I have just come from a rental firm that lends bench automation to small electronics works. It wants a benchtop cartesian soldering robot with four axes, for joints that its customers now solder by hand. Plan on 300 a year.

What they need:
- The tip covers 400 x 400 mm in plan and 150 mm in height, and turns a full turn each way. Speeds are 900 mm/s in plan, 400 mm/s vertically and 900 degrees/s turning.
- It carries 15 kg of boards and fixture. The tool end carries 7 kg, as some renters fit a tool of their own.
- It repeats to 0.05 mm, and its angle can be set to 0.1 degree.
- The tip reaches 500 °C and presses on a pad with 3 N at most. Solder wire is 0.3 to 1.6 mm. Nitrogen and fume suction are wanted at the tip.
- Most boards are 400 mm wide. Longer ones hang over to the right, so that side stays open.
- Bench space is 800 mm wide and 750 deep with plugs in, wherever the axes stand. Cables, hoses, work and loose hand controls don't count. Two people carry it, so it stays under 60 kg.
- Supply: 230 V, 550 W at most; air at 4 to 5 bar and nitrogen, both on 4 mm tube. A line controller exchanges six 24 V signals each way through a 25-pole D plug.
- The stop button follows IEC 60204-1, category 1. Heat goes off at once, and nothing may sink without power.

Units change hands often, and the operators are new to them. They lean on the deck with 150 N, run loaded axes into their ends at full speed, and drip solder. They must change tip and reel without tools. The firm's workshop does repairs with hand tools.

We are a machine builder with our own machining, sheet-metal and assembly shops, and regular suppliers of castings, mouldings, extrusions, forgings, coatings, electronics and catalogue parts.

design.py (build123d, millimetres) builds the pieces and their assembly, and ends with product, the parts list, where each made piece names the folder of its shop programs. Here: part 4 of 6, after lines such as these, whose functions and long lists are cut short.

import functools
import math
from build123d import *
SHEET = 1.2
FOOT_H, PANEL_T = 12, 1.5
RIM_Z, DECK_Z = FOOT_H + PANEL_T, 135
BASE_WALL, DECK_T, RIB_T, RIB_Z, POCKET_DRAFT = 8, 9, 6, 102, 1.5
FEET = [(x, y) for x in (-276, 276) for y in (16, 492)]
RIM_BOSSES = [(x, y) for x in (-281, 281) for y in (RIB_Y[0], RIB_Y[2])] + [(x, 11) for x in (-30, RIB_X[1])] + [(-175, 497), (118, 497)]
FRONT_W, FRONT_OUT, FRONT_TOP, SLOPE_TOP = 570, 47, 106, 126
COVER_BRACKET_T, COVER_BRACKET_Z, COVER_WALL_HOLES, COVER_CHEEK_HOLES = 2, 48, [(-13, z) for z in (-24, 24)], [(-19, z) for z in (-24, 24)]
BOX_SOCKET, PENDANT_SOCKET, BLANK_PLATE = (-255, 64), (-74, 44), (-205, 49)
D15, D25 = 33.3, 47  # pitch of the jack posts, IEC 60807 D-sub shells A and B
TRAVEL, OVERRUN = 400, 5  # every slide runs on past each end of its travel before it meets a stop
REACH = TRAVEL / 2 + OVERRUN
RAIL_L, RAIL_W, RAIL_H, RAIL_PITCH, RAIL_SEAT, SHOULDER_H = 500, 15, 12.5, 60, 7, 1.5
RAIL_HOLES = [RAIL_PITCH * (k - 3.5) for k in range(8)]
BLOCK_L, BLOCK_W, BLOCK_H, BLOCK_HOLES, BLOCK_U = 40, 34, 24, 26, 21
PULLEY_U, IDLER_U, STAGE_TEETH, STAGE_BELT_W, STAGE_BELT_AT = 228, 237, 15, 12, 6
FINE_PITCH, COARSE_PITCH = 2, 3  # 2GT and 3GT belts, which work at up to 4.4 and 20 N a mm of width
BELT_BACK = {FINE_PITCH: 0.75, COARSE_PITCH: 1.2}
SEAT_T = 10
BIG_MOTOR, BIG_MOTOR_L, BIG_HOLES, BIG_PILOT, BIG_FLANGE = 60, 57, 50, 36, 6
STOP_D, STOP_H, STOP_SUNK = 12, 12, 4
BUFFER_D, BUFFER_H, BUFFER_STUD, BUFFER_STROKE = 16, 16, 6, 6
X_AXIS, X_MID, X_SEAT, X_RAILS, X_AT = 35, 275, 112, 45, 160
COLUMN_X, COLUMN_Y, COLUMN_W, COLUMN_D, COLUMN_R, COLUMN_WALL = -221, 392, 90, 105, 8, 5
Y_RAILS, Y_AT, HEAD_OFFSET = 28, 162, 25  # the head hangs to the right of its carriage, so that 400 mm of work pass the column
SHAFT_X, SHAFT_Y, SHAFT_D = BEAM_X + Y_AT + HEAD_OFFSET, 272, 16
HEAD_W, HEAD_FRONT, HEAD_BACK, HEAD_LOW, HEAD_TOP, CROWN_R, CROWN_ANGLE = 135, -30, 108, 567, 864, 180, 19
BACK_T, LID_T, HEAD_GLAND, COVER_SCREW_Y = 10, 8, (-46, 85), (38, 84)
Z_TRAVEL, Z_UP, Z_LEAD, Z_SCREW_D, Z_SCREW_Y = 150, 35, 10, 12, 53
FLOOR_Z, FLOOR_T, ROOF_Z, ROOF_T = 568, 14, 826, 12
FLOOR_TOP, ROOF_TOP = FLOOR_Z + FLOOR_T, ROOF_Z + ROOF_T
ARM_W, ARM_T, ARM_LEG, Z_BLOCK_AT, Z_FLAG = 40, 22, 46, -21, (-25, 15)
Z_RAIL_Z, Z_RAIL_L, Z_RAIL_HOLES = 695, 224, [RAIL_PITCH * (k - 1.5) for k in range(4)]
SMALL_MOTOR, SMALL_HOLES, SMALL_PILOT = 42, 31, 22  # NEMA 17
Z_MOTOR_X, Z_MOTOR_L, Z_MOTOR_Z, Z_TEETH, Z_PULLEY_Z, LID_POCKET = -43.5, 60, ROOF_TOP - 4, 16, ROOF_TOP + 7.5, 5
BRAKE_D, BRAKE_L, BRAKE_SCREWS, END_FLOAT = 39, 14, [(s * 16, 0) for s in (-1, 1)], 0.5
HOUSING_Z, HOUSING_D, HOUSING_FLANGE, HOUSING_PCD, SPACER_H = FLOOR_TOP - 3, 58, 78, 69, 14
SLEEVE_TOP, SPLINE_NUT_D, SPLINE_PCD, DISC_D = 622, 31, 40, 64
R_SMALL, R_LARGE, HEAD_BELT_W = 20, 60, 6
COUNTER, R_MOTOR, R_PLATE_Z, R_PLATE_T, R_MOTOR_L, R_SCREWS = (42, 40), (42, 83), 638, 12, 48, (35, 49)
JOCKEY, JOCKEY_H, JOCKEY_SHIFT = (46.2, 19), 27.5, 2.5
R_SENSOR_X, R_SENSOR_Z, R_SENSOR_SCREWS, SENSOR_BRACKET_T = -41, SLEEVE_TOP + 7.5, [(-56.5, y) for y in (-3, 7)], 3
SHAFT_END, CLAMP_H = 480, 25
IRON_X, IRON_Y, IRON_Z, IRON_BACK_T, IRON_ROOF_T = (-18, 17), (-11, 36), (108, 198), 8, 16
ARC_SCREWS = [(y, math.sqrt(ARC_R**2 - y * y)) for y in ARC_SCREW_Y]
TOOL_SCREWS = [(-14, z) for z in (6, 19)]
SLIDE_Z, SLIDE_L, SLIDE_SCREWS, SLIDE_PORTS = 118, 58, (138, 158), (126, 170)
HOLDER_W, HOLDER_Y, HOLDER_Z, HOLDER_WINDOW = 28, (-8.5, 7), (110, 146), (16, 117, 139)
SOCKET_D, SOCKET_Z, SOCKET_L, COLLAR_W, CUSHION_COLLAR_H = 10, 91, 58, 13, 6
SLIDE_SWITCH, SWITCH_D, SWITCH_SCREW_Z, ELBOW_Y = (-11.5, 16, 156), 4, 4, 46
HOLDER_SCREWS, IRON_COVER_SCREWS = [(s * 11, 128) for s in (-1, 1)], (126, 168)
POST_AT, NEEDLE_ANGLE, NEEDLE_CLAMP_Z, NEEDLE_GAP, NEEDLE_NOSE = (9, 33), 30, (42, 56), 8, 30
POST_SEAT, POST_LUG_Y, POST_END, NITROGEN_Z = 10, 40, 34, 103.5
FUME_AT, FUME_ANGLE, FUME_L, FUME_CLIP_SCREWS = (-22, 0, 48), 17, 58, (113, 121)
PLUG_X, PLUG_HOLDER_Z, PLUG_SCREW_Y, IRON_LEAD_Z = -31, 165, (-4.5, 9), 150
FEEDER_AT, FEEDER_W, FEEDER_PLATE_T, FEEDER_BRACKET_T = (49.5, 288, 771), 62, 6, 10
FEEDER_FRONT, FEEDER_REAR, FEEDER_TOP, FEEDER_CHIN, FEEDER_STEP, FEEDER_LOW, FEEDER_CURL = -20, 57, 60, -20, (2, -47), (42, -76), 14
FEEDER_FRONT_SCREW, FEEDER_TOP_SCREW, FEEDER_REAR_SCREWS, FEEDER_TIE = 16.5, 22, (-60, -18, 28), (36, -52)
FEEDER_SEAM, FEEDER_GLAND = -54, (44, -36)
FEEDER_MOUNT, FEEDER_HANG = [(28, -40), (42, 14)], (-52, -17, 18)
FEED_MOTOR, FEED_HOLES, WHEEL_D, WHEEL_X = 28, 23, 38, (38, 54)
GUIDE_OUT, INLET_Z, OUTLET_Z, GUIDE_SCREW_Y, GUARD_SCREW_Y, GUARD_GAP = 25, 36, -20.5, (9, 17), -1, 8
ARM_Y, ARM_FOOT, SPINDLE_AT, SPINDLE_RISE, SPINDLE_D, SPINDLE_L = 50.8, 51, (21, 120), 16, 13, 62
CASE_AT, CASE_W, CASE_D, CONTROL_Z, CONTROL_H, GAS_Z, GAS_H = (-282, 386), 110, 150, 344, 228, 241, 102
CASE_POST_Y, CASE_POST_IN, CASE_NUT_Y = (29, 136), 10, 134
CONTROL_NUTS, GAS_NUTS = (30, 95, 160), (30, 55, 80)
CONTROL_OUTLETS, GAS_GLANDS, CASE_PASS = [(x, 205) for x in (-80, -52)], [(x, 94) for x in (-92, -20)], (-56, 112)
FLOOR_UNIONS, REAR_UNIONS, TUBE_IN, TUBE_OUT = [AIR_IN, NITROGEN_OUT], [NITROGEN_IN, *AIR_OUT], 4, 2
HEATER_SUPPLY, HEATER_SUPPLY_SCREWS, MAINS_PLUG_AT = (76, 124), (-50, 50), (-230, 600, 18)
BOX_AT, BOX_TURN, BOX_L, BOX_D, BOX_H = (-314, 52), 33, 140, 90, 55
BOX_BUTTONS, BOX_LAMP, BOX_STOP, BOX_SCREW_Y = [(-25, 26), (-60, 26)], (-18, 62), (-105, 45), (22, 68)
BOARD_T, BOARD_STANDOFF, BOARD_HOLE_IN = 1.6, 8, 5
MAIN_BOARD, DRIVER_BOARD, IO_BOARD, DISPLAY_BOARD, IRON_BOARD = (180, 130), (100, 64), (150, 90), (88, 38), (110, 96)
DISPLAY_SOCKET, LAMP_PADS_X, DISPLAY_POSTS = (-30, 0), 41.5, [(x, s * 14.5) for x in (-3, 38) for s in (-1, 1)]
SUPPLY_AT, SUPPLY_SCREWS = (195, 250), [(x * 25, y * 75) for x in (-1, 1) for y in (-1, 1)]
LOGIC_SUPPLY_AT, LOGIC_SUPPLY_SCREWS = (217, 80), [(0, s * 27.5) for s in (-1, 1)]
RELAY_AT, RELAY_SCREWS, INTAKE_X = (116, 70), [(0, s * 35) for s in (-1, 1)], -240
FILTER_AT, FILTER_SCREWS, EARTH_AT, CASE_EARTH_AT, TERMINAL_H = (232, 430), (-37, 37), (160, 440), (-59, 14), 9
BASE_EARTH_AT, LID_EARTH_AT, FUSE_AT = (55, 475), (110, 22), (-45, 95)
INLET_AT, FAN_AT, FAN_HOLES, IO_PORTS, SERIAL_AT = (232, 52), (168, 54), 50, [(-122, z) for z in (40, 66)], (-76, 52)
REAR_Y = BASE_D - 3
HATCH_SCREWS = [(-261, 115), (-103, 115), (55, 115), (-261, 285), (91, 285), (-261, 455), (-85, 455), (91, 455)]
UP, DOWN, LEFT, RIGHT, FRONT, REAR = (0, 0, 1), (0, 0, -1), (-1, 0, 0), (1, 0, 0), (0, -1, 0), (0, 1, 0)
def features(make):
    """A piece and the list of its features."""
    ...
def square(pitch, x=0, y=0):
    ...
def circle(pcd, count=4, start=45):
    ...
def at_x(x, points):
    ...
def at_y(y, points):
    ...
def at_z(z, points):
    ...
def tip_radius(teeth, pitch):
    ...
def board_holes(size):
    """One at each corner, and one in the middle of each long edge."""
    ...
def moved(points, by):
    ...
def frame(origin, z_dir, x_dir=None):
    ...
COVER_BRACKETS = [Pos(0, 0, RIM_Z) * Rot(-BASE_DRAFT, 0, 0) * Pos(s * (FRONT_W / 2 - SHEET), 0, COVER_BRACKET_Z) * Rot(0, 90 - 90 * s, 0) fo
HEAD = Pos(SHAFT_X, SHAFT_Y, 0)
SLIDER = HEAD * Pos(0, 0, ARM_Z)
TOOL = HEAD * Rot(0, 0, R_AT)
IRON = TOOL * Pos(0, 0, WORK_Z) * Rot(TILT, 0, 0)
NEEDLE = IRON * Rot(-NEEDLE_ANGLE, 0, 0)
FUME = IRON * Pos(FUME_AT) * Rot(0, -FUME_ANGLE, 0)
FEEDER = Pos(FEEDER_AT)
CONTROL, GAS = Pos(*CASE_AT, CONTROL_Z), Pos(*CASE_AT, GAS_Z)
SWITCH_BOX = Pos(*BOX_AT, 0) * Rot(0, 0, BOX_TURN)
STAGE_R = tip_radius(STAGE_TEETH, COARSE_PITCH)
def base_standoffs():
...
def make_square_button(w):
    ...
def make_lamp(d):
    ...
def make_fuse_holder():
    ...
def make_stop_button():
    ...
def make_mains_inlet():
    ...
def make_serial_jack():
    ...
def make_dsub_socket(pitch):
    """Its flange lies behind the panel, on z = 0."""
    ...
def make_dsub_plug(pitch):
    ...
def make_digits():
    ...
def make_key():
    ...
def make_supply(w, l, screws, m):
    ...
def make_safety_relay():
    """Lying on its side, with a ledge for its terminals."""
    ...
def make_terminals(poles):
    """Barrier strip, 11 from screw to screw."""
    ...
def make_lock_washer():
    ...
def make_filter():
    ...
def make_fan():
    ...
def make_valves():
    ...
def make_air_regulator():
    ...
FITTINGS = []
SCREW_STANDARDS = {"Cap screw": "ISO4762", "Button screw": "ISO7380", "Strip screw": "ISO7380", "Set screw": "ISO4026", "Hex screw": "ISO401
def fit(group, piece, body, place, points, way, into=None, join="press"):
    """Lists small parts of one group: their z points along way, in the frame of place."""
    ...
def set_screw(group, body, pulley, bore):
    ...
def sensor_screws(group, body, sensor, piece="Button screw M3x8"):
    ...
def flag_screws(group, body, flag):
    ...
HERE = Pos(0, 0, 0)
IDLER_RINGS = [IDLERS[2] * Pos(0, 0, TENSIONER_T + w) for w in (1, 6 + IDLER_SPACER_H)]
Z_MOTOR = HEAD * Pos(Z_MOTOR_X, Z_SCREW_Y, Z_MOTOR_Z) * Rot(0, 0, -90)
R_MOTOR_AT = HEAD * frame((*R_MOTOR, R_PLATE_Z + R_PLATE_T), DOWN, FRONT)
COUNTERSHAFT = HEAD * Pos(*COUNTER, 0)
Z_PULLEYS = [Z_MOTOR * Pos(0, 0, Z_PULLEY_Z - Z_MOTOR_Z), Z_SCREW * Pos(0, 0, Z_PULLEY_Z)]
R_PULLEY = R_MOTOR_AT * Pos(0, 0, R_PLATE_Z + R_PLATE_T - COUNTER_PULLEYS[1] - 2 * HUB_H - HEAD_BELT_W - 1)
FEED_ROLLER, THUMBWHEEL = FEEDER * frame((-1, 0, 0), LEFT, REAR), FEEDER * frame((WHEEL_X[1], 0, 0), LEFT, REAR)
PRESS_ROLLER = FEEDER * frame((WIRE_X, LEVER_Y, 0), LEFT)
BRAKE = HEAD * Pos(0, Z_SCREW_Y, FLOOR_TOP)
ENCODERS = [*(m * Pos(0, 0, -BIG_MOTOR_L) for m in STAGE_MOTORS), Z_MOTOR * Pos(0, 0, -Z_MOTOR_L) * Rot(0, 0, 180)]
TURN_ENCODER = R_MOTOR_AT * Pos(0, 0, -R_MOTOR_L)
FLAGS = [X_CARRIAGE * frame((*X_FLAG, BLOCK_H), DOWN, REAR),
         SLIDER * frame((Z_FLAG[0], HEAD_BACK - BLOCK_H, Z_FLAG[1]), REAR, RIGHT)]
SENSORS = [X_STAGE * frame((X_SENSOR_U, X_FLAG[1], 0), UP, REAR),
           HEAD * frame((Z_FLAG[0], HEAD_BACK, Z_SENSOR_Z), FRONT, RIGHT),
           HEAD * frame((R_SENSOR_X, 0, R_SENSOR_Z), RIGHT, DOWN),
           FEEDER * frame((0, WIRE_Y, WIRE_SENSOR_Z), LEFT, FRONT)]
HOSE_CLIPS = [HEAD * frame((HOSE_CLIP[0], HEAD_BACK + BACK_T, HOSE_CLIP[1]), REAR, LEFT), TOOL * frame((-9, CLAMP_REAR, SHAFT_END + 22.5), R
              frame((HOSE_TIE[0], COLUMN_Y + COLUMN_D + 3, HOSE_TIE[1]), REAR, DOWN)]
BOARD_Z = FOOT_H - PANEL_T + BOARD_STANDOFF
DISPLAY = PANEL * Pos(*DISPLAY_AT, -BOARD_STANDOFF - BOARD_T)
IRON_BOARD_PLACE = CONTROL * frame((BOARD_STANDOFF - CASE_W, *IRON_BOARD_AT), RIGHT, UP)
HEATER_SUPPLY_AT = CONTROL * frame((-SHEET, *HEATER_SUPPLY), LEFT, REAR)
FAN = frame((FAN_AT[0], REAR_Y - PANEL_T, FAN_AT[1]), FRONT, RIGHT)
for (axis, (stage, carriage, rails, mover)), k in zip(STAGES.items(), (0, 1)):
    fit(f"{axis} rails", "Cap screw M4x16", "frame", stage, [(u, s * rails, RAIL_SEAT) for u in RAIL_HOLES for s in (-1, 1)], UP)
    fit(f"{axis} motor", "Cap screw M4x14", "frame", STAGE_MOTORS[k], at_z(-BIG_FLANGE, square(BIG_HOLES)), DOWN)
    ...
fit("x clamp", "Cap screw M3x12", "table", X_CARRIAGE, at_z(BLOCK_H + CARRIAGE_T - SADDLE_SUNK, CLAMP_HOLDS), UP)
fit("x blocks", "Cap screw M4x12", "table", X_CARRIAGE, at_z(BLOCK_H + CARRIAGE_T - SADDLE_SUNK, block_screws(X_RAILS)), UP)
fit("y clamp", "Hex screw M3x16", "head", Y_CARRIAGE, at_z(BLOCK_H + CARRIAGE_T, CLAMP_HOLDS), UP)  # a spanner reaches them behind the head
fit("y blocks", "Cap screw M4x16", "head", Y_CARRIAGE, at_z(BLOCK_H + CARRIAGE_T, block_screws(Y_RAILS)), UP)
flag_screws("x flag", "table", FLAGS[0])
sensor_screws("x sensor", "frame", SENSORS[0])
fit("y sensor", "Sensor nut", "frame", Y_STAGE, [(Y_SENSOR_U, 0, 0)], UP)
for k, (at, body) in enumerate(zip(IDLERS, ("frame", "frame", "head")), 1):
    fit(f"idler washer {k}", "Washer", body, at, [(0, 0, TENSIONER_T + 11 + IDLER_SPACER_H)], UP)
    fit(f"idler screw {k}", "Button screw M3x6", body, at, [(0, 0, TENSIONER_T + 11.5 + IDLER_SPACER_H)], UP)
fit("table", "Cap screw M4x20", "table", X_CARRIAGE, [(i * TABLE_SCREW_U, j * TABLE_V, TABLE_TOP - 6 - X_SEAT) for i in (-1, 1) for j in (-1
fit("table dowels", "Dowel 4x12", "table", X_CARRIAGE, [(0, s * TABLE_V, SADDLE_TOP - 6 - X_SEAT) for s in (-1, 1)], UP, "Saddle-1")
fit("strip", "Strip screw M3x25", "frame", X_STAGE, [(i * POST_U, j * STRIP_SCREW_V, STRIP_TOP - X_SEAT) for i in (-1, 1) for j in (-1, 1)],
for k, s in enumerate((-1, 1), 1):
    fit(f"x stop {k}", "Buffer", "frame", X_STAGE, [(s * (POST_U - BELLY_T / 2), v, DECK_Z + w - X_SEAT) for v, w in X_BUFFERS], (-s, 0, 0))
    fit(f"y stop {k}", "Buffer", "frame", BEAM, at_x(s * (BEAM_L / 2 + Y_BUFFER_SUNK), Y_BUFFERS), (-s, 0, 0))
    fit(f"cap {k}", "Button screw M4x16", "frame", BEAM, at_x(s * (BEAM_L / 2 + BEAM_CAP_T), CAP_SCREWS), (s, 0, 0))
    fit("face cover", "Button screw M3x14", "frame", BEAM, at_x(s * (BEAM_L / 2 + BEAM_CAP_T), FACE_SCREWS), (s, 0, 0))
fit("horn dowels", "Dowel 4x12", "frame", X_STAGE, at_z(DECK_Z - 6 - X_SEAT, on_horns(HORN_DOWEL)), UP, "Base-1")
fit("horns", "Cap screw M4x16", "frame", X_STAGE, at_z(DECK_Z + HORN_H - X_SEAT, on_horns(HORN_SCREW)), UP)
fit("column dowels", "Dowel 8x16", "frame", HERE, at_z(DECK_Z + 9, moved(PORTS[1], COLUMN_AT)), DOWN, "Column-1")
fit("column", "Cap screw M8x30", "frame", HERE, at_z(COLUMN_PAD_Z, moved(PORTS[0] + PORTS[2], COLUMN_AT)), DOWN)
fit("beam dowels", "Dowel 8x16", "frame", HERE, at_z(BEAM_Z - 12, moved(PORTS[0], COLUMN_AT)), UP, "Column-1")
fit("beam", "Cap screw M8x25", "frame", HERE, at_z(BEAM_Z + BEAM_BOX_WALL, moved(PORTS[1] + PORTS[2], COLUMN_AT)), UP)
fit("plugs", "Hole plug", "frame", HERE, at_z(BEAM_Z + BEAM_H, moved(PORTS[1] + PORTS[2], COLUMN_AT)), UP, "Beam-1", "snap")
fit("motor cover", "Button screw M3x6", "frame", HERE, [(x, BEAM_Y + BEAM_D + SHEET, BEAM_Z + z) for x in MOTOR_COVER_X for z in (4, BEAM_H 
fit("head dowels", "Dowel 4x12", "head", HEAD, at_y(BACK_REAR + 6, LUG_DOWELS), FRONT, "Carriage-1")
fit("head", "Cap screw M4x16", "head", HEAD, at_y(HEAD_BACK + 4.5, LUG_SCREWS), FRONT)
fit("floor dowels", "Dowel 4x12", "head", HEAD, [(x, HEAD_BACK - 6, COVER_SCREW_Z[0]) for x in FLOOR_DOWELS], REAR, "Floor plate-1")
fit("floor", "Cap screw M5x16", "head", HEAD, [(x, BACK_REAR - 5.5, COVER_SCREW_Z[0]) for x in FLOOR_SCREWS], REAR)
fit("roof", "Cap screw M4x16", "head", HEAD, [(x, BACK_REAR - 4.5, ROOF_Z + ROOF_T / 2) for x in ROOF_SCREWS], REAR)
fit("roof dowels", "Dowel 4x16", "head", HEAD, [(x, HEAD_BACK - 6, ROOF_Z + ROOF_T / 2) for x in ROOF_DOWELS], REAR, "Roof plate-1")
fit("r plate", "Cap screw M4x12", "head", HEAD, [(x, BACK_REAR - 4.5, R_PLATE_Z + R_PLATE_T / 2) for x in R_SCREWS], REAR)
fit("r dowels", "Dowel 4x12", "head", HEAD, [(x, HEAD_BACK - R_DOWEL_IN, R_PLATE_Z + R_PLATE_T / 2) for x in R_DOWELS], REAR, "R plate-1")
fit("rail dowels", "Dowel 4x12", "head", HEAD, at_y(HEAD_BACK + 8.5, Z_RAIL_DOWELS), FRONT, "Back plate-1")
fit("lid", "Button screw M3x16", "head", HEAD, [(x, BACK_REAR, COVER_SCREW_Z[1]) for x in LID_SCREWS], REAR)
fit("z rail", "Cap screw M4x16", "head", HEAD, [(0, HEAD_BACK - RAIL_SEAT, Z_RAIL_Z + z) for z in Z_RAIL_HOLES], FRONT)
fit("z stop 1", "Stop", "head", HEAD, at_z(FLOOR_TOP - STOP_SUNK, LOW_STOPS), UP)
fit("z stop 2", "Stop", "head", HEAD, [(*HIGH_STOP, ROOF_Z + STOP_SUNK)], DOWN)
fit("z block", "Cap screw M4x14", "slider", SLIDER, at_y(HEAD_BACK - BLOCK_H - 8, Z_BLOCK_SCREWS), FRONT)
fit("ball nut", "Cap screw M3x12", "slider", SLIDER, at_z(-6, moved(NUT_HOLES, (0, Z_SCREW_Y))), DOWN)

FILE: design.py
fit("shaft retainer", "Button screw M3x8", "slider", SLIDER, at_z(ARM_T + 1.5, ARM_RETAINER_SCREWS), UP)
fit("screw retainer", "Button screw M3x8", "head", HEAD, at_z(ROOF_TOP + 1.5, moved(ROOF_RETAINER_SCREWS, (0, Z_SCREW_Y))), UP)
fit("z motor", "Button screw M3x8", "head", Z_MOTOR, at_z(ROOF_TOP - Z_MOTOR_Z, square(SMALL_HOLES)), UP)
fit("brake", "Cap screw M3x20", "head", BRAKE, at_z(BRAKE_L, BRAKE_SCREWS), UP)
fit("r motor", "Button screw M3x16", "head", R_MOTOR_AT, at_z(R_PLATE_T, square(SMALL_HOLES)), UP)
fit("z encoder", "Cap screw M2.5x16", "head", ENCODERS[2], at_z(-ENCODER_H, ENCODER_SCREWS), DOWN)
fit("r encoder", "Cap screw M2.5x25", "head", TURN_ENCODER, at_z(-TURN_ENCODER_H, ENCODER_SCREWS), DOWN)
set_screw("z motor pulley", "z motor", Z_PULLEYS[0], 5)
set_screw("z screw pulley", "z screw", Z_PULLEYS[1], 8)
set_screw("r motor pulley", "r motor", R_PULLEY, 5)
for z in COUNTER_PULLEYS:
    set_screw("counter pulleys", "countershaft", COUNTERSHAFT * Pos(0, 0, z), 8)
fit("jockey", "Button screw M4x20", "head", HEAD, [(*JOCKEY, FLOOR_Z)], DOWN)
fit("housing", "Cap screw M4x14", "head", HEAD, at_z(FLOOR_TOP + 6, circle(HOUSING_PCD)), UP)
fit("spline nut", "Button screw M4x16", "sleeve", TOOL, at_z(SLEEVE_TOP + 8, circle(SPLINE_PCD)), UP)
fit("sensor bracket", "Button screw M3x8", "head", HEAD, at_z(FLOOR_TOP + SENSOR_BRACKET_T, R_SENSOR_SCREWS), UP)
flag_screws("z flag", "slider", FLAGS[1])
sensor_screws("z sensor", "head", SENSORS[1])
sensor_screws("r sensor", "head", SENSORS[2], "Button screw M3x6")
for s in (-1, 1):
    fit("head cover", "Button screw M3x6", "head", HEAD, [(s * HEAD_W / 2, y, z) for y in COVER_SCREW_Y for z in COVER_SCREW_Z], (s, 0, 0))
for k, body in enumerate(("head", "shaft")):
    fit(f"hose clip {k + 1}", "Button screw M4x8", body, HOSE_CLIPS[k], [(0, -18, 2)], UP)
fit("hose clip 3", "Button screw M4x10", "frame", HOSE_CLIPS[2], [(0, -18, 2)], UP)  # through the cases' bracket into the column

# Iron unit
fit("tool clamp", "Cap screw M5x25", "shaft", TOOL, [(9, CLAMP_SCREW_Y, SHAFT_END + CLAMP_H / 2)], RIGHT)
fit("tool angle", "Set screw M4x12", "shaft", TOOL, [(0, -SHAFT_D / 2 - 11.5, SHAFT_END + CLAMP_H / 2)], FRONT)
fit("tilt plate", "Cap screw M4x16", "shaft", TOOL, [(IRON_X[0] - 6, y, SHAFT_END + z) for y, z in TOOL_SCREWS], LEFT)
fit("tilt", "Cap screw M4x16", "shaft", IRON, at_x(IRON_X[0] - 6, ARC_SCREWS), LEFT)
fit("air slide", "Cap screw M4x14", "shaft", IRON, [(0, IRON_Y[1], z) for z in SLIDE_SCREWS], REAR)
for z in SLIDE_PORTS:
    fit("air fittings", "Speed controller", "shaft", IRON * frame((0, IRON_BACK, z), REAR, LEFT), [(0, 0, 0)], UP)
fit("holder", "Button screw M3x20", "iron", IRON, at_y(HOLDER_Y[0], HOLDER_SCREWS), FRONT)
fit("collar", "Set screw M3x4", "tip", IRON, [(0, -SOCKET_D / 2 - 4, HOLDER_WINDOW[1] + CUSHION_COLLAR_H / 2)], FRONT)
fit("slide switch", "Set screw M2.5x3", "shaft", IRON * Pos(SLIDE_SWITCH), [(SWITCH_D / 2 - 3, 0, SWITCH_SCREW_Z)], LEFT)
fit("iron cover", "Button screw M3x6", "shaft", IRON, at_x(IRON_X[0] - SHEET, IRON_SIDE_SCREWS), LEFT)
fit("iron cover", "Button screw M3x6", "shaft", IRON, at_x(IRON_X[1] + SHEET, [*IRON_SIDE_SCREWS, IRON_TOP_SCREW]), RIGHT)
fit("cover clips", "Button screw M3x6", "shaft", IRON, at_x(IRON_X[0], [(0, z) for z in FUME_CLIP_SCREWS] + [(y, PLUG_HOLDER_Z) for y in PLUG_SCREW_Y]), RIGHT)
fit("fume tube", "Set screw M3x4", "shaft", FUME, [(0, -9, FUME_GRIP[0] + 5)], FRONT)
fit("heater plug", "Set screw M3x4", "shaft", IRON, [(PLUG_X - 8.5, 0, PLUG_HOLDER_Z)], LEFT)
fit("needle post", "Set screw M3x4", "shaft", IRON, [(POST_AT[0], POST_AT[1] + 7, IRON_Z[0] + POST_SEAT / 2)], REAR)
fit("post washer", "Washer", "shaft", IRON, [(*POST_AT, POST_END)], DOWN)
fit("post screw", "Button screw M3x6", "shaft", IRON, [(*POST_AT, POST_END - 0.5)], DOWN)
fit("needle holder", "Set screw M3x4", "shaft", NEEDLE, [(-6.5, 0, NEEDLE_GRIP)], LEFT)
fit("needle clamp", "Thumb screw", "shaft", IRON, [(POST_AT[0] + 15, POST_AT[1], sum(NEEDLE_CLAMP_Z) / 2)], RIGHT)

# Feeder
FEEDER_SIDES = (FEEDER_PLATE_T / 2, FEEDER_W - FEEDER_PLATE_T / 2)
fit("feed motor", "Cap screw M2.5x10", "head", FEEDER, at_x(0, square(FEED_HOLES)), LEFT)
fit("feed roller", "Set screw M3x4", "feed", FEED_ROLLER, [(6, 0, 4)], RIGHT)
fit("thumbwheel", "Set screw M3x6", "feed", THUMBWHEEL, [(8, 0, (WHEEL_X[1] - WHEEL_X[0]) / 2)], RIGHT)
fit("guides", "Cap screw M3x30", "head", FEEDER, [(-GUIDE_OUT, y, z) for y in GUIDE_SCREW_Y for z in (INLET_Z, OUTLET_Z)], LEFT)
fit("guard", "Button screw M3x20", "head", FEEDER, [(-GUIDE_OUT - GUARD_GAP - 4, GUARD_SCREW_Y, z) for z in (INLET_Z, OUTLET_Z)], LEFT)
sensor_screws("wire sensor", "head", SENSORS[3])
fit("feeder left", "Button screw M4x16", "head", FEEDER, [(0, ARM_Y, ARM_FOOT)], LEFT)
fit("feeder left", "Button screw M3x12", "head", FEEDER, at_x(0, [FEEDER_TIE]), LEFT)
fit("feeder right", "Button screw M4x16", "head", FEEDER, [(FEEDER_W, ARM_Y, ARM_FOOT)], RIGHT)
fit("feeder right", "Button screw M3x10", "head", FEEDER, at_x(FEEDER_W - 2.5, [FEEDER_TIE]), RIGHT)
fit("feeder cover", "Button screw M3x6", "head", FEEDER, [(x, FEEDER_FRONT, FEEDER_FRONT_SCREW) for x in FEEDER_SIDES], FRONT)
fit("feeder cover", "Button screw M3x6", "head", FEEDER, [(x, FEEDER_TOP_SCREW, FEEDER_TOP) for x in FEEDER_SIDES], UP)
fit("feeder pan", "Button screw M3x6", "head", FEEDER, [(x, FEEDER_REAR, z) for x in FEEDER_SIDES for z in FEEDER_REAR_SCREWS], REAR)
fit("feeder gland", "Gland", "head", FEEDER, at_y(FEEDER_REAR, [FEEDER_GLAND]), REAR)
fit("feeder gland nut", "Gland nut", "head", FEEDER, at_y(FEEDER_REAR - SHEET, [FEEDER_GLAND]), FRONT)
fit("feeder mount", "Cap screw M4x10", "head", FEEDER, at_x(FEEDER_W + 5, FEEDER_MOUNT), RIGHT)
fit("feeder", "Cap screw M4x20", "head", FEEDER, [(FEEDER_W, HANG_Y, z) for z in FEEDER_HANG], LEFT)

# Controller, nitrogen unit and switch box
for unit, place, h, nuts, case in (("control", CONTROL, CONTROL_H, CONTROL_NUTS, "Control case-1"), ("gas", GAS, GAS_H, GAS_NUTS, "Gas case-1")):
    fit(f"{unit} nuts", "Clinch nut", "frame", place, [(-SHEET, CASE_NUT_Y, z) for z in nuts], LEFT, case)
    fit(f"{unit} posts", "Button screw M3x8", "frame", place, at_x(0, case_posts(h)), RIGHT)
    fit(f"{unit} lid", "Button screw M3x8", "frame", place, at_x(-CASE_W, case_posts(h)), LEFT)
    fit("cases", "Button screw M4x8", "frame", place, [(3, CASE_NUT_Y, z) for z in nuts], RIGHT)
fit("case bracket", "Button screw M5x8", "frame", HERE, at_y(COLUMN_Y + COLUMN_D + 3, BRACKET_SCREWS), REAR)
fit("heater supply", "Button screw M3x6", "frame", HEATER_SUPPLY_AT, [(0, z, -SHEET) for z in HEATER_SUPPLY_SCREWS], DOWN)
fit("iron board posts", "Standoff", "frame", IRON_BOARD_PLACE, at_z(-BOARD_STANDOFF, board_holes(IRON_BOARD)), UP, "Control lid-1")
fit("iron board", "Button screw M3x6", "frame", IRON_BOARD_PLACE, at_z(BOARD_T, board_holes(IRON_BOARD)), UP)
fit("control glands", "Gland", "frame", CONTROL, at_y(CASE_D, CONTROL_OUTLETS), REAR)
fit("control gland nuts", "Gland nut", "frame", CONTROL, at_y(CASE_D - SHEET, CONTROL_OUTLETS), FRONT)
fit("gas glands", "Gland", "frame", GAS, at_z(0, GAS_GLANDS), DOWN)
fit("gas gland nuts", "Gland nut", "frame", GAS, at_z(SHEET, GAS_GLANDS), UP)
fit("unions", "Bulkhead union", "frame", GAS, at_z(0, FLOOR_UNIONS), DOWN)
fit("unions", "Bulkhead union", "frame", GAS, at_y(CASE_D, REAR_UNIONS), REAR)
fit("union nuts", "Union nut", "frame", GAS, at_z(SHEET, FLOOR_UNIONS), UP)
fit("union nuts", "Union nut", "frame", GAS, at_y(CASE_D - SHEET, REAR_UNIONS), FRONT)
fit("air units", "Button screw M3x6", "frame", GAS, [(0, y, z + dz) for y, z in (VALVES_AT, AIR_REGULATOR_AT) for dz in AIR_SCREWS], RIGHT)
for x, s in ((0, 1), (-BOX_L, -1)):
    fit("box nuts", "Clinch nut", "frame", SWITCH_BOX, [(x - 2 * s * SHEET, y, 15) for y in BOX_SCREW_Y], (-s, 0, 0), "Box floor-1")
    fit("box", "Button screw M4x6", "frame", SWITCH_BOX, [(x, y, 15) for y in BOX_SCREW_Y], (s, 0, 0))
fit("box feet", "Box foot", "frame", SWITCH_BOX, at_z(3, BOX_FEET), UP, "Box floor-1", "glue")
fit("box gland", "Gland", "frame", SWITCH_BOX, [(-BOX_L, BOX_D / 2, 34)], LEFT)
fit("box gland nut", "Gland nut", "frame", SWITCH_BOX, [(SHEET - BOX_L, BOX_D / 2, 34)], RIGHT)

# Inside the base
FILTER_HOLES = [(FILTER_AT[0], FILTER_AT[1] + y) for y in FILTER_SCREWS]
fit("hatch nuts", "Clinch nut", "frame", HERE, at_z(RIM_Z, HATCH_SCREWS), UP, "Bottom panel-1")
fit("hatch", "Button screw M4x6", "frame", HERE, at_z(FOOT_H - PANEL_T, HATCH_SCREWS), DOWN)
fit("standoffs", "Standoff", "frame", HERE, at_z(FOOT_H - PANEL_T, base_standoffs()), UP, "Board hatch-1")
fit("boards", "Button screw M3x6", "frame", HERE, at_z(BOARD_Z + BOARD_T, base_standoffs()), UP)
fit("supply", "Button screw M4x6", "frame", HERE, at_z(FOOT_H, moved(SUPPLY_SCREWS, SUPPLY_AT)), DOWN)
fit("supply", "Button screw M3x6", "frame", HERE, at_z(FOOT_H, moved(LOGIC_SUPPLY_SCREWS, LOGIC_SUPPLY_AT) + moved(RELAY_SCREWS, RELAY_AT)), DOWN)
fit("filter", "Button screw M4x8", "frame", HERE, at_z(FOOT_H, FILTER_HOLES), DOWN)
fit("filter", "Button screw M4x10", "frame", HERE, at_z(FOOT_H, [EARTH_AT]), DOWN)
fit("earth lug", "Lock washer", "frame", HERE, at_z(RIM_Z, [EARTH_AT]), UP)
fit("filter nuts", "Nut M4", "frame", HERE, at_z(RIM_Z + 1, FILTER_HOLES) + at_z(RIM_Z + 0.5, [EARTH_AT]), UP)
fit("case earth stud", "Button screw M4x10", "frame", CONTROL, at_y(CASE_D, [CASE_EARTH_AT]), REAR)
fit("case earth lug", "Lock washer", "frame", CONTROL, at_y(CASE_D - SHEET, [CASE_EARTH_AT]), FRONT)
fit("case earth nut", "Nut M4", "frame", CONTROL, at_y(CASE_D - SHEET - 0.5, [CASE_EARTH_AT]), FRONT)
fit("lid earth stud", "Button screw M4x8", "frame", CONTROL, at_x(-CASE_W, [LID_EARTH_AT]), LEFT)
fit("lid earth lug", "Lock washer", "frame", CONTROL, at_x(SHEET - CASE_W, [LID_EARTH_AT]), RIGHT)
fit("lid earth nut", "Nut M4", "frame", CONTROL, at_x(SHEET + 0.5 - CASE_W, [LID_EARTH_AT]), RIGHT)
fit("base earth lug", "Lock washer", "frame", HERE, at_z(RIB_Z, [BASE_EARTH_AT]), DOWN)
fit("base earth", "Button screw M4x6", "frame", HERE, at_z(RIB_Z - 0.5, [BASE_EARTH_AT]), DOWN)
fit("fan", "Button screw M4x10", "frame", FAN, at_z(-PANEL_T, square(FAN_HOLES)), DOWN)
fit("rear sockets", "Jack post", "frame", HERE, [(x + s * D25 / 2, REAR_Y, z) for x, z in IO_PORTS for s in (-1, 1)], REAR)
fit("front sockets", "Jack post", "frame", HERE, [(x + s * pitch / 2, -FRONT_OUT, z) for (x, z), pitch in ((BOX_SOCKET, D15), (PENDANT_SOCKET, D25)) for s in (-1, 1)], FRONT)
fit("display posts", "Standoff", "frame", DISPLAY, at_z(BOARD_T + BOARD_STANDOFF, DISPLAY_POSTS), DOWN, "Front cover-1")
fit("display", "Button screw M3x6", "frame", DISPLAY, at_z(0, DISPLAY_POSTS), DOWN)
for k, at in enumerate(COVER_BRACKETS, 1):
    fit(f"bracket nuts {k}", "Clinch nut", "frame", at, at_x(-COVER_BRACKET_T, COVER_CHEEK_HOLES), LEFT, f"Cover bracket-{k}")
    fit("cover brackets", "Button screw M4x8", "frame", at, at_y(-COVER_BRACKET_T, COVER_WALL_HOLES), FRONT)
    fit("front cover", "Button screw M4x6", "frame", at, at_x(SHEET, COVER_CHEEK_HOLES), RIGHT)
fit("bottom panel", "Button screw M4x10", "frame", HERE, at_z(FOOT_H, RIM_BOSSES), DOWN)
fit("feet", "Cap screw M5x16", "frame", HERE, at_z(FOOT_H - 6, FEET), DOWN)


# ---------------------------------------------------------------- assembly

Z_RADIUS = tip_radius(Z_TEETH, COARSE_PITCH)
SLEEVE_WHEELS = [(0, 0, tip_radius(R_LARGE, COARSE_PITCH)), (*JOCKEY, -STAGE_R - BELT_BACK[COARSE_PITCH]), (*COUNTER, tip_radius(R_SMALL, COARSE_PITCH))]
R_MOTOR_WHEELS = [(*COUNTER, tip_radius(R_LARGE, FINE_PITCH)), (*R_MOTOR, tip_radius(R_SMALL, FINE_PITCH))]
RINGS = {
    "684": [PRESS_ROLLER * Pos(0, 0, z) for z in (2, -2)],
    "685": IDLER_RINGS,
    "688": [HEAD * Pos(0, Z_SCREW_Y, z) for z in (ROOF_TOP - 10, ROOF_TOP - 5)],
    "696": [HEAD * Pos(*COUNTER, z) for z in (FLOOR_TOP - 5, R_PLATE_Z)] + [BRAKE * Pos(0, 0, -5 - END_FLOAT)],
    "6001": [SLIDER * Pos(0, 0, ARM_T - z) for z in (16, 8)],
    "6808": [HEAD * Pos(0, 0, HOUSING_Z + z) for z in (0, BEARING_STACK - 7)],
}
UNITS = {  # bought units: the function that draws each, and its sizes
    "Foot": (make_foot,), "Stage rail": (make_rail, RAIL_L, RAIL_HOLES), "Stage block": (make_block, BLOCK_L, (0,)),
    "Z rail": (make_rail, Z_RAIL_L, Z_RAIL_HOLES), "Z block": (make_block, 57, (-BLOCK_HOLES / 2, BLOCK_HOLES / 2)),
    "Stage motor": (make_stage_motor,), "Stage rotor": (make_rotor, BIG_MOTOR, BIG_MOTOR_L, 8, SEAT_T + 19.5, ENCODER_H - 1),
    "Z motor": (make_small_motor, Z_MOTOR_L), "Z rotor": (make_rotor, SMALL_MOTOR, Z_MOTOR_L, 5, Z_PULLEY_Z + 14 - Z_MOTOR_Z, ENCODER_H - 1),
    "R motor": (make_small_motor, R_MOTOR_L), "R rotor": (make_rotor, SMALL_MOTOR, R_MOTOR_L, 5, 22, ENCODER_H - 1),
    "Feed motor": (make_feed_motor,), "Feed rotor": (make_rotor, FEED_MOTOR, 31, 5, FEEDER_PLATE_T + 17, WHEEL_X[1] - FEEDER_PLATE_T - 31),
    "Encoder": (make_encoder, ENCODER_H), "Turn encoder": (make_encoder, TURN_ENCODER_H), "Brake": (make_brake,), "Brake hub": (make_brake_hub,),
    "Buffer": (make_buffer, BUFFER_D, BUFFER_H), "Stop": (make_buffer, STOP_D, STOP_H), "Stage idler": (make_stage_idler,), "Stage idler hub": (make_stage_idler_hub,),
    "Photo sensor": (make_sensor,), "Proximity sensor": (make_proximity_sensor,), "Jam sensor": (make_jam_sensor,), "Slide switch": (make_slide_switch,),
    "Stage pulley": (make_pulley, STAGE_TEETH, COARSE_PITCH, 8, STAGE_BELT_W), "Stage belt": (make_belt, COARSE_PITCH, STAGE_BELT_W, (-PULLEY_U, 0, STAGE_R), (IDLER_U, 0, STAGE_R)),
    "Z motor pulley": (make_pulley, Z_TEETH, COARSE_PITCH, 5, HEAD_BELT_W), "Z screw pulley": (make_pulley, Z_TEETH, COARSE_PITCH, 8, HEAD_BELT_W),
    "Z belt": (make_belt, COARSE_PITCH, HEAD_BELT_W, (Z_MOTOR_X, Z_SCREW_Y, Z_RADIUS), (0, Z_SCREW_Y, Z_RADIUS)),
    "Small counter pulley": (make_pulley, R_SMALL, COARSE_PITCH, 8, HEAD_BELT_W), "Large counter pulley": (make_pulley, R_LARGE, FINE_PITCH, 8, HEAD_BELT_W),
    "R motor pulley": (make_pulley, R_SMALL, FINE_PITCH, 5, HEAD_BELT_W),
    "Sleeve belt": (make_belt, COARSE_PITCH, HEAD_BELT_W, *SLEEVE_WHEELS), "R motor belt": (make_belt, FINE_PITCH, HEAD_BELT_W, *R_MOTOR_WHEELS),
    "Ball screw": (make_ball_screw,), "Ball nut": (make_ball_nut,), "Spline shaft": (make_spline_shaft,), "Spline nut": (make_spline_nut,), "Wiper": (make_wiper,),
    "Locknut M8": (make_locknut, 8, 10.5, 14, 7), "Locknut M12": (make_locknut, 12, 16, 20, 8), "Locknut M40": (make_locknut, 40, 43.5, 47, 4.5),
    "Strain relief": (make_strain_relief,), "Hose clip": (make_hose_clip,), "Air slide": (make_air_slide,), "Air slide table": (make_air_slide_table,),
    "Cartridge socket": (make_cartridge_socket,), "Cartridge": (make_cartridge,), "Needle": (make_needle,), "Heater plug": (make_heater_plug,),
    "Regulator": (make_regulator,), "Regulator window": (make_regulator_window,), "Flow meter": (make_flow_meter,), "Meter window": (make_meter_window,),
    "Rocker switch": (make_rocker,), "Feed key": (make_square_button, 16), "Start button": (make_square_button, 20), "Select button": (make_square_button, 20),
    "Dark lamp": (make_lamp, 7), "Amber lamp": (make_lamp, 7), "Heat lamp": (make_lamp, 7), "Box lamp": (make_lamp, 12), "Stop button": (make_stop_button,),
    "Mains inlet": (make_mains_inlet,), "Serial jack": (make_serial_jack,), "Socket 15": (make_dsub_socket, D15), "Socket 25": (make_dsub_socket, D25),
    "Plug 15": (make_dsub_plug, D15), "Plug 25": (make_dsub_plug, D25), "Digits": (make_digits,), "Key": (make_key,),
    "Power supply": (make_supply, 115, 215, SUPPLY_SCREWS, 4), "Heater supply": (make_supply, 97, 159, [(0, z) for z in HEATER_SUPPLY_SCREWS], 3),
    "Logic supply": (make_supply, 97, 99, LOGIC_SUPPLY_SCREWS, 3), "Logic terminals": (make_terminals, 5), "Safety relay": (make_safety_relay,), "Relay terminals": (make_terminals, 8),
    "Supply terminals": (make_terminals, 8), "Heater terminals": (make_terminals, 8), "Filter terminals": (make_terminals, 2), "Lock washer": (make_lock_washer,),
    "Mains filter": (make_filter,), "Fan": (make_fan,), "Valves": (make_valves,), "Air regulator": (make_air_regulator,),
    "Bulkhead union": (make_bulkhead,), "Hole plug": (make_hole_plug,), "Jack post": (make_jack_post,), "Speed controller": (make_speed_controller,), "Thumb screw": (make_thumb_screw, 12),
    "Roller axle": (make_shoulder_screw, 4, 7.8, 3, 6, 5.6), "Lever pivot": (make_shoulder_screw, 4.96, 9.1, 4, 5.5, 7),
    "Case grommet": (make_grommet, 26, SHEET), "Iron grommet": (make_grommet, 7, SHEET), "Feeder grommet": (make_grommet, 6, FEEDER_PLATE_T),
    "Fuse holder": (make_fuse_holder,), "Mains plug": (make_mains_plug,),
}


@functools.cache
def unit(name):
    make, *sizes = UNITS[name]
    return make(*sizes)


# ---------------------------------------------------------------- product

ALU, EXTRUDED, STEEL, STAINLESS = "aluminium 6061-T6", "aluminium 6063-T6", "steel DC01", "stainless steel 303"
WHITE, CREAM, GREY, SATIN, BARE, BLACK, ZINC = "#ecebe4 paint", "#e4dfc4 paint", "#9b9c9a paint", "#a9a59d anodised aluminium", "aluminium", "black paint", "zinc steel"
MADE = [
    ("aluminium A356", WHITE, ["Base"]),
    (STEEL, WHITE, ["Front cover", "Cover strip", "Head cover", "Box cover"]),
    (STEEL, CREAM, ["Feeder cover", "Feeder pan", "Feeder back"]),
    (STEEL, GREY, ["Control case", "Control lid", "Gas case", "Gas lid", "Case bracket", "Motor cover"]),
    (STEEL, ZINC, ["Clamp plate", "Home flag", "Home disc", "Sensor bracket", "Shaft retainer", "Screw retainer", "Cover bracket"]),
    ("galvanised steel DX51D", ZINC, ["Bottom panel", "Board hatch", "Box floor"]),
    ("stainless steel 304", "stainless steel", ["Iron cover", "Iron side", "Fume tube"]),
    ("aluminium 5052-H32", "#8d8a83 anodised aluminium", ["Face cover", "Blanking plate"]),
    ("aluminium 5052-H32", BARE, ["Strip stiffener"]),
    ("steel C45", "blackened steel", ["Tensioner"]),
    (ALU, "#4a4a46 anodised aluminium", ["Iron holder"]),
    (EXTRUDED, SATIN, ["Column", "Beam"]),
    (ALU, SATIN, ["Left cap", "Right cap"]),
    (ALU, WHITE, ["Strip post", "Head lid"]),
    (ALU, CREAM, ["Reel arm"]),
    (ALU, "#1c1c1e anodised aluminium", ["Tool clamp", "Fume clip", "Plug holder"]),
    (ALU, BARE, ["Idler", "Belt clamp", "Saddle", "Table", "Carriage", "Gland adapter", "Back plate", "Floor plate", "Roof plate", "R plate", "Slider", "Spline housing", "Bearing spacer",
                 "Spline sleeve", "Tilt plate", "Iron base", "Cushion collar", "Needle clamp", "Feeder left plate", "Feeder right plate", "Feeder bracket", "Feeder tie", "Reel spindle", "Reel nut",
                 "Press lever", "Thumbwheel", "Inlet guide", "Outlet guide", "Guard spacer", "Case post"]),
    (STAINLESS, "stainless steel", ["Idler spacer", "Jockey post", "Countershaft", "Cartridge nut", "Needle post", "Needle holder", "Feed roller", "Press roller"]),
    ("spring steel", "steel", ["Spring"]),
    ("stainless steel 304", "stainless steel", ["Cushion spring"]),
    ("acrylic", "clear", ["Roller shield", "Feeder guard"]),
    ("PET", "#8e9092 plastic", ["Panel film"]),
    ("FR4", "green plastic", ["Main board", "Driver board", "IO board", "Display board", "Iron board"]),
]
STAGE_MOTOR, Z_MOTOR_NAME = "five-phase stepping motor 60 mm, five leads, double shaft, 36 V 2.4 A 1.25 N m", "five-phase stepping motor 42 mm, five leads, double shaft, 36 V 1.8 A 0.5 N m"
R_MOTOR_NAME, FEED_MOTOR_NAME = "five-phase stepping motor 42 mm, five leads, double shaft, 36 V 1.8 A 0.3 N m", "two-phase stepping motor 28 mm, double shaft, 24 V 0.7 A 0.06 N m"
BALL_SCREW, AIR_SLIDE = "ball screw 12 x 10 with flanged nut, ends machined", "guided air cylinder with slide table, two bores of 6, stroke 15"
REGULATOR, FLOW_METER = "temperature regulator 48 x 48, two displays, type K input, pulse output, over-temperature cut-out, 24 V 3 W", "nitrogen flow meter with needle valve, 5 l/min, 24 V 1 W"
POWER_SUPPLY, IRON_SUPPLY, FILTER = "enclosed power supply 90-264 V to 36 V 8.9 A 320 W", "enclosed fanless power supply 90-264 V to 24 V 8.8 A 211 W", "mains filter 250 V 4 A"
LOGIC_SUPPLY, BRAKE_NAME = "enclosed power supply 90-264 V to 24 V 3.2 A 77 W", "spring-applied power-off brake 0.5 N m, bore 8 with flat, 24 V 8 W"
STAGE_IDLER = "toothed idler pulley 3GT 15 teeth, 12 wide, bore 5, on four MR95 ball bearings"
SAFETY_RELAY = "safety relay, two monitored channels, two instant and two delayed force-guided contacts of 250 V 6 A, 24 V 3 W"
BOUGHT = {  # catalogue name, finish, material, grams
    "Foot": ("rubber foot 30 x 12 for M5", "black rubber", "rubber", 9),
    "Stage rail": ("linear guide rail 15 x 500", "steel", "steel", 620), "Stage block": ("linear guide block 15, short, with wipers", "steel", "steel", 90),
    "Z rail": ("linear guide rail 15 x 224", "steel", "steel", 280), "Z block": ("linear guide block 15, with wipers", "steel", "steel", 150),
    "Stage motor": (STAGE_MOTOR, BLACK, "steel", 600), "Stage rotor": (STAGE_MOTOR, "steel", "steel", 200),
    "Z motor": (Z_MOTOR_NAME, BLACK, "steel", 390), "Z rotor": (Z_MOTOR_NAME, "steel", "steel", 110),
    "R motor": (R_MOTOR_NAME, BLACK, "steel", 280), "R rotor": (R_MOTOR_NAME, "steel", "steel", 80),
    "Feed motor": (FEED_MOTOR_NAME, BLACK, "steel", 85), "Feed rotor": (FEED_MOTOR_NAME, "steel", "steel", 25),
    "Encoder": ("incremental encoder 1000 lines, hollow shaft 5, 5 V 30 mA", "black plastic", "PC", 15),
    "Turn encoder": ("absolute multi-turn encoder without battery, SSI, hollow shaft 5, 5 V 60 mA", "black plastic", "PC", 35),
    "Brake": (BRAKE_NAME, "steel", "steel", 100), "Brake hub": (BRAKE_NAME, "steel", "steel", 12),
    "Buffer": ("polyurethane buffer 16 x 16, 90 Shore A, with steel stud M4", "black rubber", "TPU", 5),

    "Stop": ("polyurethane buffer 12 x 12, 90 Shore A, with steel stud M4", "black rubber", "TPU", 2.5),
    "Proximity sensor": ("inductive proximity sensor M8 x 1, 2 mm on all metals, 24 V 10 mA", "chrome", "brass", 10),
    "Slide switch": ("magnetic cylinder switch for a 4 mm C-slot, two wires, 24 V 10 mA", "black plastic", "PA6", 1),
    "Photo sensor": ("slotted photo sensor, 6 mm gap, 24 V 15 mA", "black plastic", "PC", 3),
    "Jam sensor": ("solder jam sensor with M5 tube fitting, 24 V 10 mA", "white plastic", "acetal (POM)", 4),
    "Stage pulley": ("timing pulley 3GT 15 teeth, 12 wide, bore 8", BARE, "aluminium", 7), "Stage belt": ("timing belt 975-3GT-12", "black rubber", "rubber CR", 28),
    "Stage idler": (STAGE_IDLER, BARE, "aluminium", 5), "Stage idler hub": (STAGE_IDLER, "steel", "steel", 2),
    "Z motor pulley": ("timing pulley 3GT 16 teeth, 6 wide, bore 5", BARE, "aluminium", 7), "Z screw pulley": ("timing pulley 3GT 16 teeth, 6 wide, bore 8", BARE, "aluminium", 6),
    "Z belt": ("timing belt 135-3GT-6", "black rubber", "rubber CR", 2),
    "Small counter pulley": ("timing pulley 3GT 20 teeth, 6 wide, bore 8", BARE, "aluminium", 8), "Large counter pulley": ("timing pulley 2GT 60 teeth, 6 wide, bore 8", BARE, "aluminium", 30),
    "R motor pulley": ("timing pulley 2GT 20 teeth, 6 wide, bore 5", BARE, "aluminium", 5),
    "Sleeve belt": ("timing belt 243-3GT-6", "black rubber", "rubber CR", 3), "R motor belt": ("timing belt 170-2GT-6", "black rubber", "rubber CR", 1),
    "Ball screw": (BALL_SCREW, "steel", "steel", 220), "Ball nut": (BALL_SCREW, "steel", "steel", 100),
    "Spline shaft": ("ball spline shaft 16, ends machined", "steel", "steel", 480), "Spline nut": ("ball spline nut 16, flanged", "steel", "steel", 240),
    "Wiper": ("rod wiper 16 x 24 x 4, NBR", "black rubber", "rubber NBR", 1),
    "Locknut M8": ("bearing locknut M8 x 1", "steel", "steel", 5), "Locknut M12": ("bearing locknut M12 x 1", "steel", "steel", 11), "Locknut M40": ("bearing locknut M40 x 1, thin", "steel", "steel", 14),
    "Strain relief": ("spiral cable gland M20 x 1.5", "black plastic", "PA6", 35), "Hose clip": ("cable clip 22 for M4", "black plastic", "PA6", 3),
    "Air slide": (AIR_SLIDE, BARE, "aluminium", 70), "Air slide table": (AIR_SLIDE, "steel", "steel", 45),
    "Cartridge socket": ("cartridge socket 24 V 7 A, 7 poles, with nitrogen port", "stainless steel", "stainless steel", 24),
    "Cartridge": ("soldering cartridge 24 V 130 W with two type K thermocouples and nitrogen sleeve, made to order", "#5a5650 paint", "stainless steel", 14),
    "Needle": ("solder needle, bore 1.8, 22 long, M3", "stainless steel", "stainless steel", 1), "Heater plug": ("round plug and socket, 9 poles, 7 A", "chrome", "brass", 14),
    "Regulator": (REGULATOR, "black plastic", "PC", 120), "Regulator window": (REGULATOR, "#5a1410 plastic", "PC", 1),
    "Flow meter": (FLOW_METER, "#d8d6cc plastic", "ABS", 70), "Meter window": (FLOW_METER, "#7d8578 plastic", "PC", 1),
    "Rocker switch": ("rocker switch, two poles, 250 V 6 A, snap-in", "black plastic", "PA6", 5), "Feed key": ("push button 16 x 16, 24 V 1 A, snap-in", "black plastic", "PA6", 7),
    "Start button": ("push button 20 x 20, green, 24 V 1 A, snap-in", "#18a060 plastic", "PA6", 10), "Select button": ("push button 20 x 20, black, 24 V 1 A, snap-in", "black plastic", "PA6", 10),
    "Dark lamp": ("LED indicator 7, green, 5 V 10 mA, snap-in", "#1c241c plastic", "PC", 1), "Amber lamp": ("LED indicator 7, amber, 5 V 10 mA, snap-in", "#7a6414 plastic", "PC", 1),
    "Heat lamp": ("LED indicator 7, clear, 24 V 10 mA, snap-in", "chrome", "PC", 1), "Box lamp": ("LED indicator 12, amber, 24 V 10 mA, snap-in", "#d98a1c plastic", "PC", 3),
    "Stop button": ("emergency stop button 22, two break contacts, 24 V 3 A", "red plastic", "PA6", 45),
    "Mains inlet": ("IEC C14 inlet with two-pole switch and fuse, 250 V T4 A, snap-in", "black plastic", "PA6", 30), "Serial jack": ("RJ45 keystone jack", "black plastic", "ABS", 8),
    "Socket 15": ("D-sub socket, 15 poles", ZINC, "steel", 8), "Socket 25": ("D-sub socket, 25 poles", ZINC, "steel", 12),
    "Plug 15": ("D-sub plug, 15 poles, with hood", "#77787a plastic", "ABS", 25), "Plug 25": ("D-sub plug, 25 poles, with hood", "#4b4c4e plastic", "ABS", 35),
    "Digits": ("LED display, two digits, green, 5 V 40 mA", "#1e3318 plastic", "PC", 2), "Key": ("tact switch 6 x 6 with round cap, 5 V 50 mA", "#55575a plastic", "PA6", 1),
    "Power supply": (POWER_SUPPLY, BARE, "aluminium", 880), "Supply terminals": (POWER_SUPPLY, "black plastic", "PA6", 15),
    "Logic supply": (LOGIC_SUPPLY, BARE, "aluminium", 290), "Logic terminals": (LOGIC_SUPPLY, "black plastic", "PA6", 10),
    "Safety relay": (SAFETY_RELAY, "yellow plastic", "PC", 220), "Relay terminals": (SAFETY_RELAY, "black plastic", "PA6", 15),
    "Heater supply": (IRON_SUPPLY, BARE, "aluminium", 520), "Heater terminals": (IRON_SUPPLY, "black plastic", "PA6", 15),
    "Lock washer": ("toothed lock washer DIN 6798 A4.3 with ring lug, for the earth stud", ZINC, "steel", 0.2),
    "Mains filter": (FILTER, ZINC, "steel", 110), "Filter terminals": (FILTER, "black plastic", "PA6", 4), "Fan": ("fan 60 x 20, 24 V 2 W", "black plastic", "PBT-GF30", 50),
    "Valves": ("block of two spring-return solenoid valves, 5/2 with silencer and 2/2, 7 bar, 24 V 1 W each", BARE, "aluminium", 160), "Air regulator": ("air regulator with filter, 7 bar", BARE, "aluminium", 90),
    "Bulkhead union": ("push-in bulkhead union M10 x 1 for 4 mm tube", "chrome", "brass", 10), "Hole plug": ("hole plug 14", "#a9a59d plastic", "HDPE", 0.5),
    "Jack post": ("D-sub jack post M3", "chrome", "brass", 1), "Speed controller": ("meter-out speed controller, swivel elbow M5 for 4 mm tube", "chrome", "brass", 7), "Thumb screw": ("knurled thumb screw M3 x 12", "stainless steel", "stainless steel", 2),
    "Roller axle": ("low-head shoulder screw 4 x 8, M3", "steel", "steel", 1.5),
    "Lever pivot": ("low-head shoulder screw 5 x 9, M4", "steel", "steel", 2.5),
    "Case grommet": ("grommet 26", "black rubber", "rubber EPDM", 2), "Iron grommet": ("grommet 7", "black rubber", "silicone", 0.2), "Feeder grommet": ("grommet 6", "black rubber", "rubber EPDM", 0.3),
    "Fuse holder": ("panel fuse holder with fuse 5 x 20, 250 V T2.5 A, snap-in", "black plastic", "PA6", 8),
    "Mains plug": ("mains plug CEE 7/7, 250 V 16 A, moulded on its cord", "black plastic", "PVC", 45),
}
STANDARD = {"Box foot": "FOOT 10x3", "Dowel 4x12": "ISO2338 4x12", "Dowel 4x16": "ISO2338 4x16", "Dowel 8x16": "ISO2338 8x16", "Clinch nut": "CLINCH M4",
            "Standoff": f"STANDOFF M3x{BOARD_STANDOFF}", "Gland": "GLAND M12", "Gland nut": "ISO4035 M12x1.5", "Union nut": "ISO4035 M10x1", "Nut M4": "ISO4032 M4",
            "Sensor nut": "ISO4035 M8x1", "Washer": "ISO7089 M3"}
SCREWED = {"Gland adapter": (make_gland_adapter,), "Reel spindle": (make_reel_spindle,), "Reel nut": (make_reel_nut,), "Reel arm": (make_reel_arm,),
           "Head lid": (make_head_lid,), "Beam": (make_beam,), "Spline sleeve": (make_spline_sleeve,), "Cartridge nut": (make_cartridge_nut,)}


def threads(make, *sizes):
    found = features(lambda: make(*sizes))[1]
    ends = lambda f: (f["start"], f["end"]) if f["kind"] == "thread" else (f["at"], tuple(Vector(f["at"]) + Vector(f["along"]) * f["depth"]))
    listed = [{"male": f.get("male", False), "d": f["d"], "pitch": f["pitch"], "from": list(ends(f)[0]), "to": list(ends(f)[1])} for f in found if f["kind"] in ("thread", "tap")]
    return {"threads": listed} if listed else {}


def pieces():
    found = {name: {"folder": name.lower().replace(" ", "_"), "material": material, "finish": finish} for material, finish, group in MADE for name in group}
    for name, make in SCREWED.items():
        found[name].update(threads(*make))
    for name, (sold_as, finish, material, grams) in BOUGHT.items():
        found[name] = {"bought": sold_as, "finish": finish, "material": material, "grams": grams, **threads(*UNITS[name])}
    for number in BEARINGS:
        for ring, grams in (("Inner", 13), ("Outer", 20)):
            found[f"{ring} {number}"] = {"bought": f"BEARING {number}"} if number != "6808" else {"bought": "ball bearing 6808, 40 x 52 x 7", "finish": "steel", "material": "steel", "grams": grams}
    for piece in dict.fromkeys(f["piece"] for f in FITTINGS if f["piece"] not in BOUGHT):
        kind, _, size = piece.rpartition(" M")
        found[piece] = {"bought": STANDARD.get(piece) or f"{SCREW_STANDARDS[kind]} M{size}"}
    found["Strip screw M3x25"]["finish"] = "blackened steel"
    return found


def each(piece, *numbers):
    return [f"{piece}-{n}" for n in numbers]


def one(*kinds):
    return [f"{piece}-1" for piece in kinds]


def bearing(number, k):
    return [f"Inner {number}-{k}", f"Outer {number}-{k}"]


def spot(place, *xyz):
    return [round(v, 3) for v in (place * Pos(*xyz)).position]


def toward(place, way):
    return [round(v, 6) for v in (place * Pos(way)).position - place.position]


BODIES = {
    "frame": ["Base-1"],
    "table": one("Saddle", "Table", "Belt clamp", "Clamp plate", "Home flag") + each("Stage block", 1, 2, 3, 4),
    "x motor": one("Stage rotor", "Stage pulley"), "x idler": ["Stage idler-1"],
    "y motor": ["Stage rotor-2", "Stage pulley-2"], "y idler": ["Stage idler-2"],
    "head": one("Carriage", "Back plate", "Floor plate", "Roof plate", "R plate", "Head lid", "Head cover", "Hose clip", "Z rail", "Screw retainer", "Z motor", "Brake", "Turn encoder", "Z belt", "Spline housing", "Bearing spacer",
                "Wiper", "Sensor bracket", "Jockey post", "R motor", "Sleeve belt", "R motor belt", "Feeder left plate", "Feeder right plate", "Feeder bracket", "Feeder cover", "Feeder pan", "Feeder back", "Feeder tie", "Reel arm",
                "Reel spindle", "Reel nut", "Feed motor", "Lever pivot", "Spring", "Inlet guide", "Outlet guide", "Jam sensor", "Roller shield", "Feeder guard")
    + [f"{piece}-2" for piece in ("Belt clamp", "Clamp plate", "Gland adapter", "Strain relief")] + each("Stage block", 5, 6, 7, 8) + each("Photo sensor", 2, 3, 4)
    + each("Outer 688", 1, 2) + each("Outer 696", 1, 2, 3) + each("Outer 6808", 1, 2) + each("Guard spacer", 1, 2) + each("Feeder grommet", 1, 2)
    + ["Encoder-3", "Idler spacer-1", *each("Inner 685", 1, 2)],
    "jockey": ["Idler-1", *each("Outer 685", 1, 2)],
    "slider": one("Slider", "Z block", "Shaft retainer", "Ball nut") + ["Home flag-2", *each("Outer 6001", 1, 2)],
    "z screw": one("Ball screw", "Locknut M8", "Z screw pulley", "Brake hub") + each("Inner 688", 1, 2) + ["Inner 696-3"], "z motor": one("Z rotor", "Z motor pulley"),
    "sleeve": one("Spline sleeve", "Spline nut", "Home disc", "Locknut M40") + each("Inner 6808", 1, 2),
    "countershaft": one("Countershaft", "Small counter pulley", "Large counter pulley") + each("Inner 696", 1, 2), "r motor": one("R rotor", "R motor pulley"),
    "shaft": one("Spline shaft", "Locknut M12", "Tool clamp", "Tilt plate", "Iron base", "Iron cover", "Iron side", "Air slide", "Slide switch", "Needle post", "Needle clamp", "Needle holder", "Needle", "Fume clip", "Fume tube",
                 "Plug holder", "Heater plug", "Iron grommet") + ["Hose clip-2", *each("Inner 6001", 1, 2)],
    "iron": one("Air slide table", "Iron holder", "Cushion spring"), "tip": one("Cartridge socket", "Cartridge", "Cartridge nut", "Cushion collar"),
    "feed": one("Feed rotor", "Feed roller", "Thumbwheel"), "press lever": one("Press lever", "Roller axle") + each("Inner 684", 1, 2), "press roller": ["Press roller-1", *each("Outer 684", 1, 2)],
}
for f in FITTINGS:
    BODIES[f["body"]].append(f["name"])

SEATS = {  # each bearing's shaft and housing
    "684": [(None, "Press roller-1")] * 2, "685": [(None, "Idler-1")] * 2,
    "688": [(None, "Roof plate-1")] * 2, "696": [("Countershaft-1", None)] * 2 + [("Ball screw-1", None)],
    "6001": [("Spline shaft-1", "Slider-1")] * 2, "6808": [("Spline sleeve-1", "Spline housing-1")] * 2,
}
SNAPPED = {"Front cover-1": one("Amber lamp", "Dark lamp"), "Bottom panel-1": one("Mains inlet", "Serial jack"), "Control case-1": one("Regulator", "Fuse holder", "Heat lamp", "Feed key") + each("Rocker switch", 1, 2),
           "Gas case-1": one("Flow meter"), "Iron side-1": one("Iron grommet"), "Feeder left plate-1": each("Feeder grommet", 1, 2),
           "Box cover-1": one("Start button", "Select button", "Box lamp", "Stop button")}
JOINS = [
    *([f["name"], f["into"], f["join"]] for f in FITTINGS if f["into"]),  # clinch nuts and standoffs are clinched into their sheets
    # The 696 bearings are pressed on their shafts and slide into their plates; the ball screw slides through its 688s, and its locknut clamps their inner rings. Outer rings with no retainer are pressed in with retaining compound; the other rings are a push fit, held by a shoulder, locknut or retainer
    *([ring, seat, "press"] for number, seats in SEATS.items() for k, pair in enumerate(seats, 1) for ring, seat in zip(bearing(number, k), pair) if seat),
    *([copy, panel, "snap"] for panel, group in SNAPPED.items() for copy in group),  # the stop button is held by a ring nut, and the regulator by a clip frame
    ["Case grommet-1", "Control case-1", "snap"], *([copy, "Display board-1", "solder"] for copy in ("Digits-1", "Key-1", "Key-2")),
    *([f"Plug {poles}-1", f"Socket {poles}-1", "press"] for poles in (15, 25)), ["Plug 25-2", "Socket 25-3", "press"],  # plugged in, and held by their own screws in the jack posts
    ["Panel film-1", "Front cover-1", "glue"], ["Blanking plate-1", "Front cover-1", "glue"], ["Wiper-1", "Floor plate-1", "press"], ["Tool clamp-1", "Spline shaft-1", "clamp"],
]


def joint(name, kind, on, moves, place, axis=UP, **more):
    return {"name": name, "type": kind, "on": on, "moves": moves, "at": spot(place, 0, 0, 0), "axis": toward(place, axis), **more}


X_RANGE, Y_RANGE = ([-REACH - at, REACH - at] for at in (X_AT, Y_AT))
Z_RANGE = [Z_UP - Z_TRAVEL - OVERRUN, Z_UP + OVERRUN]
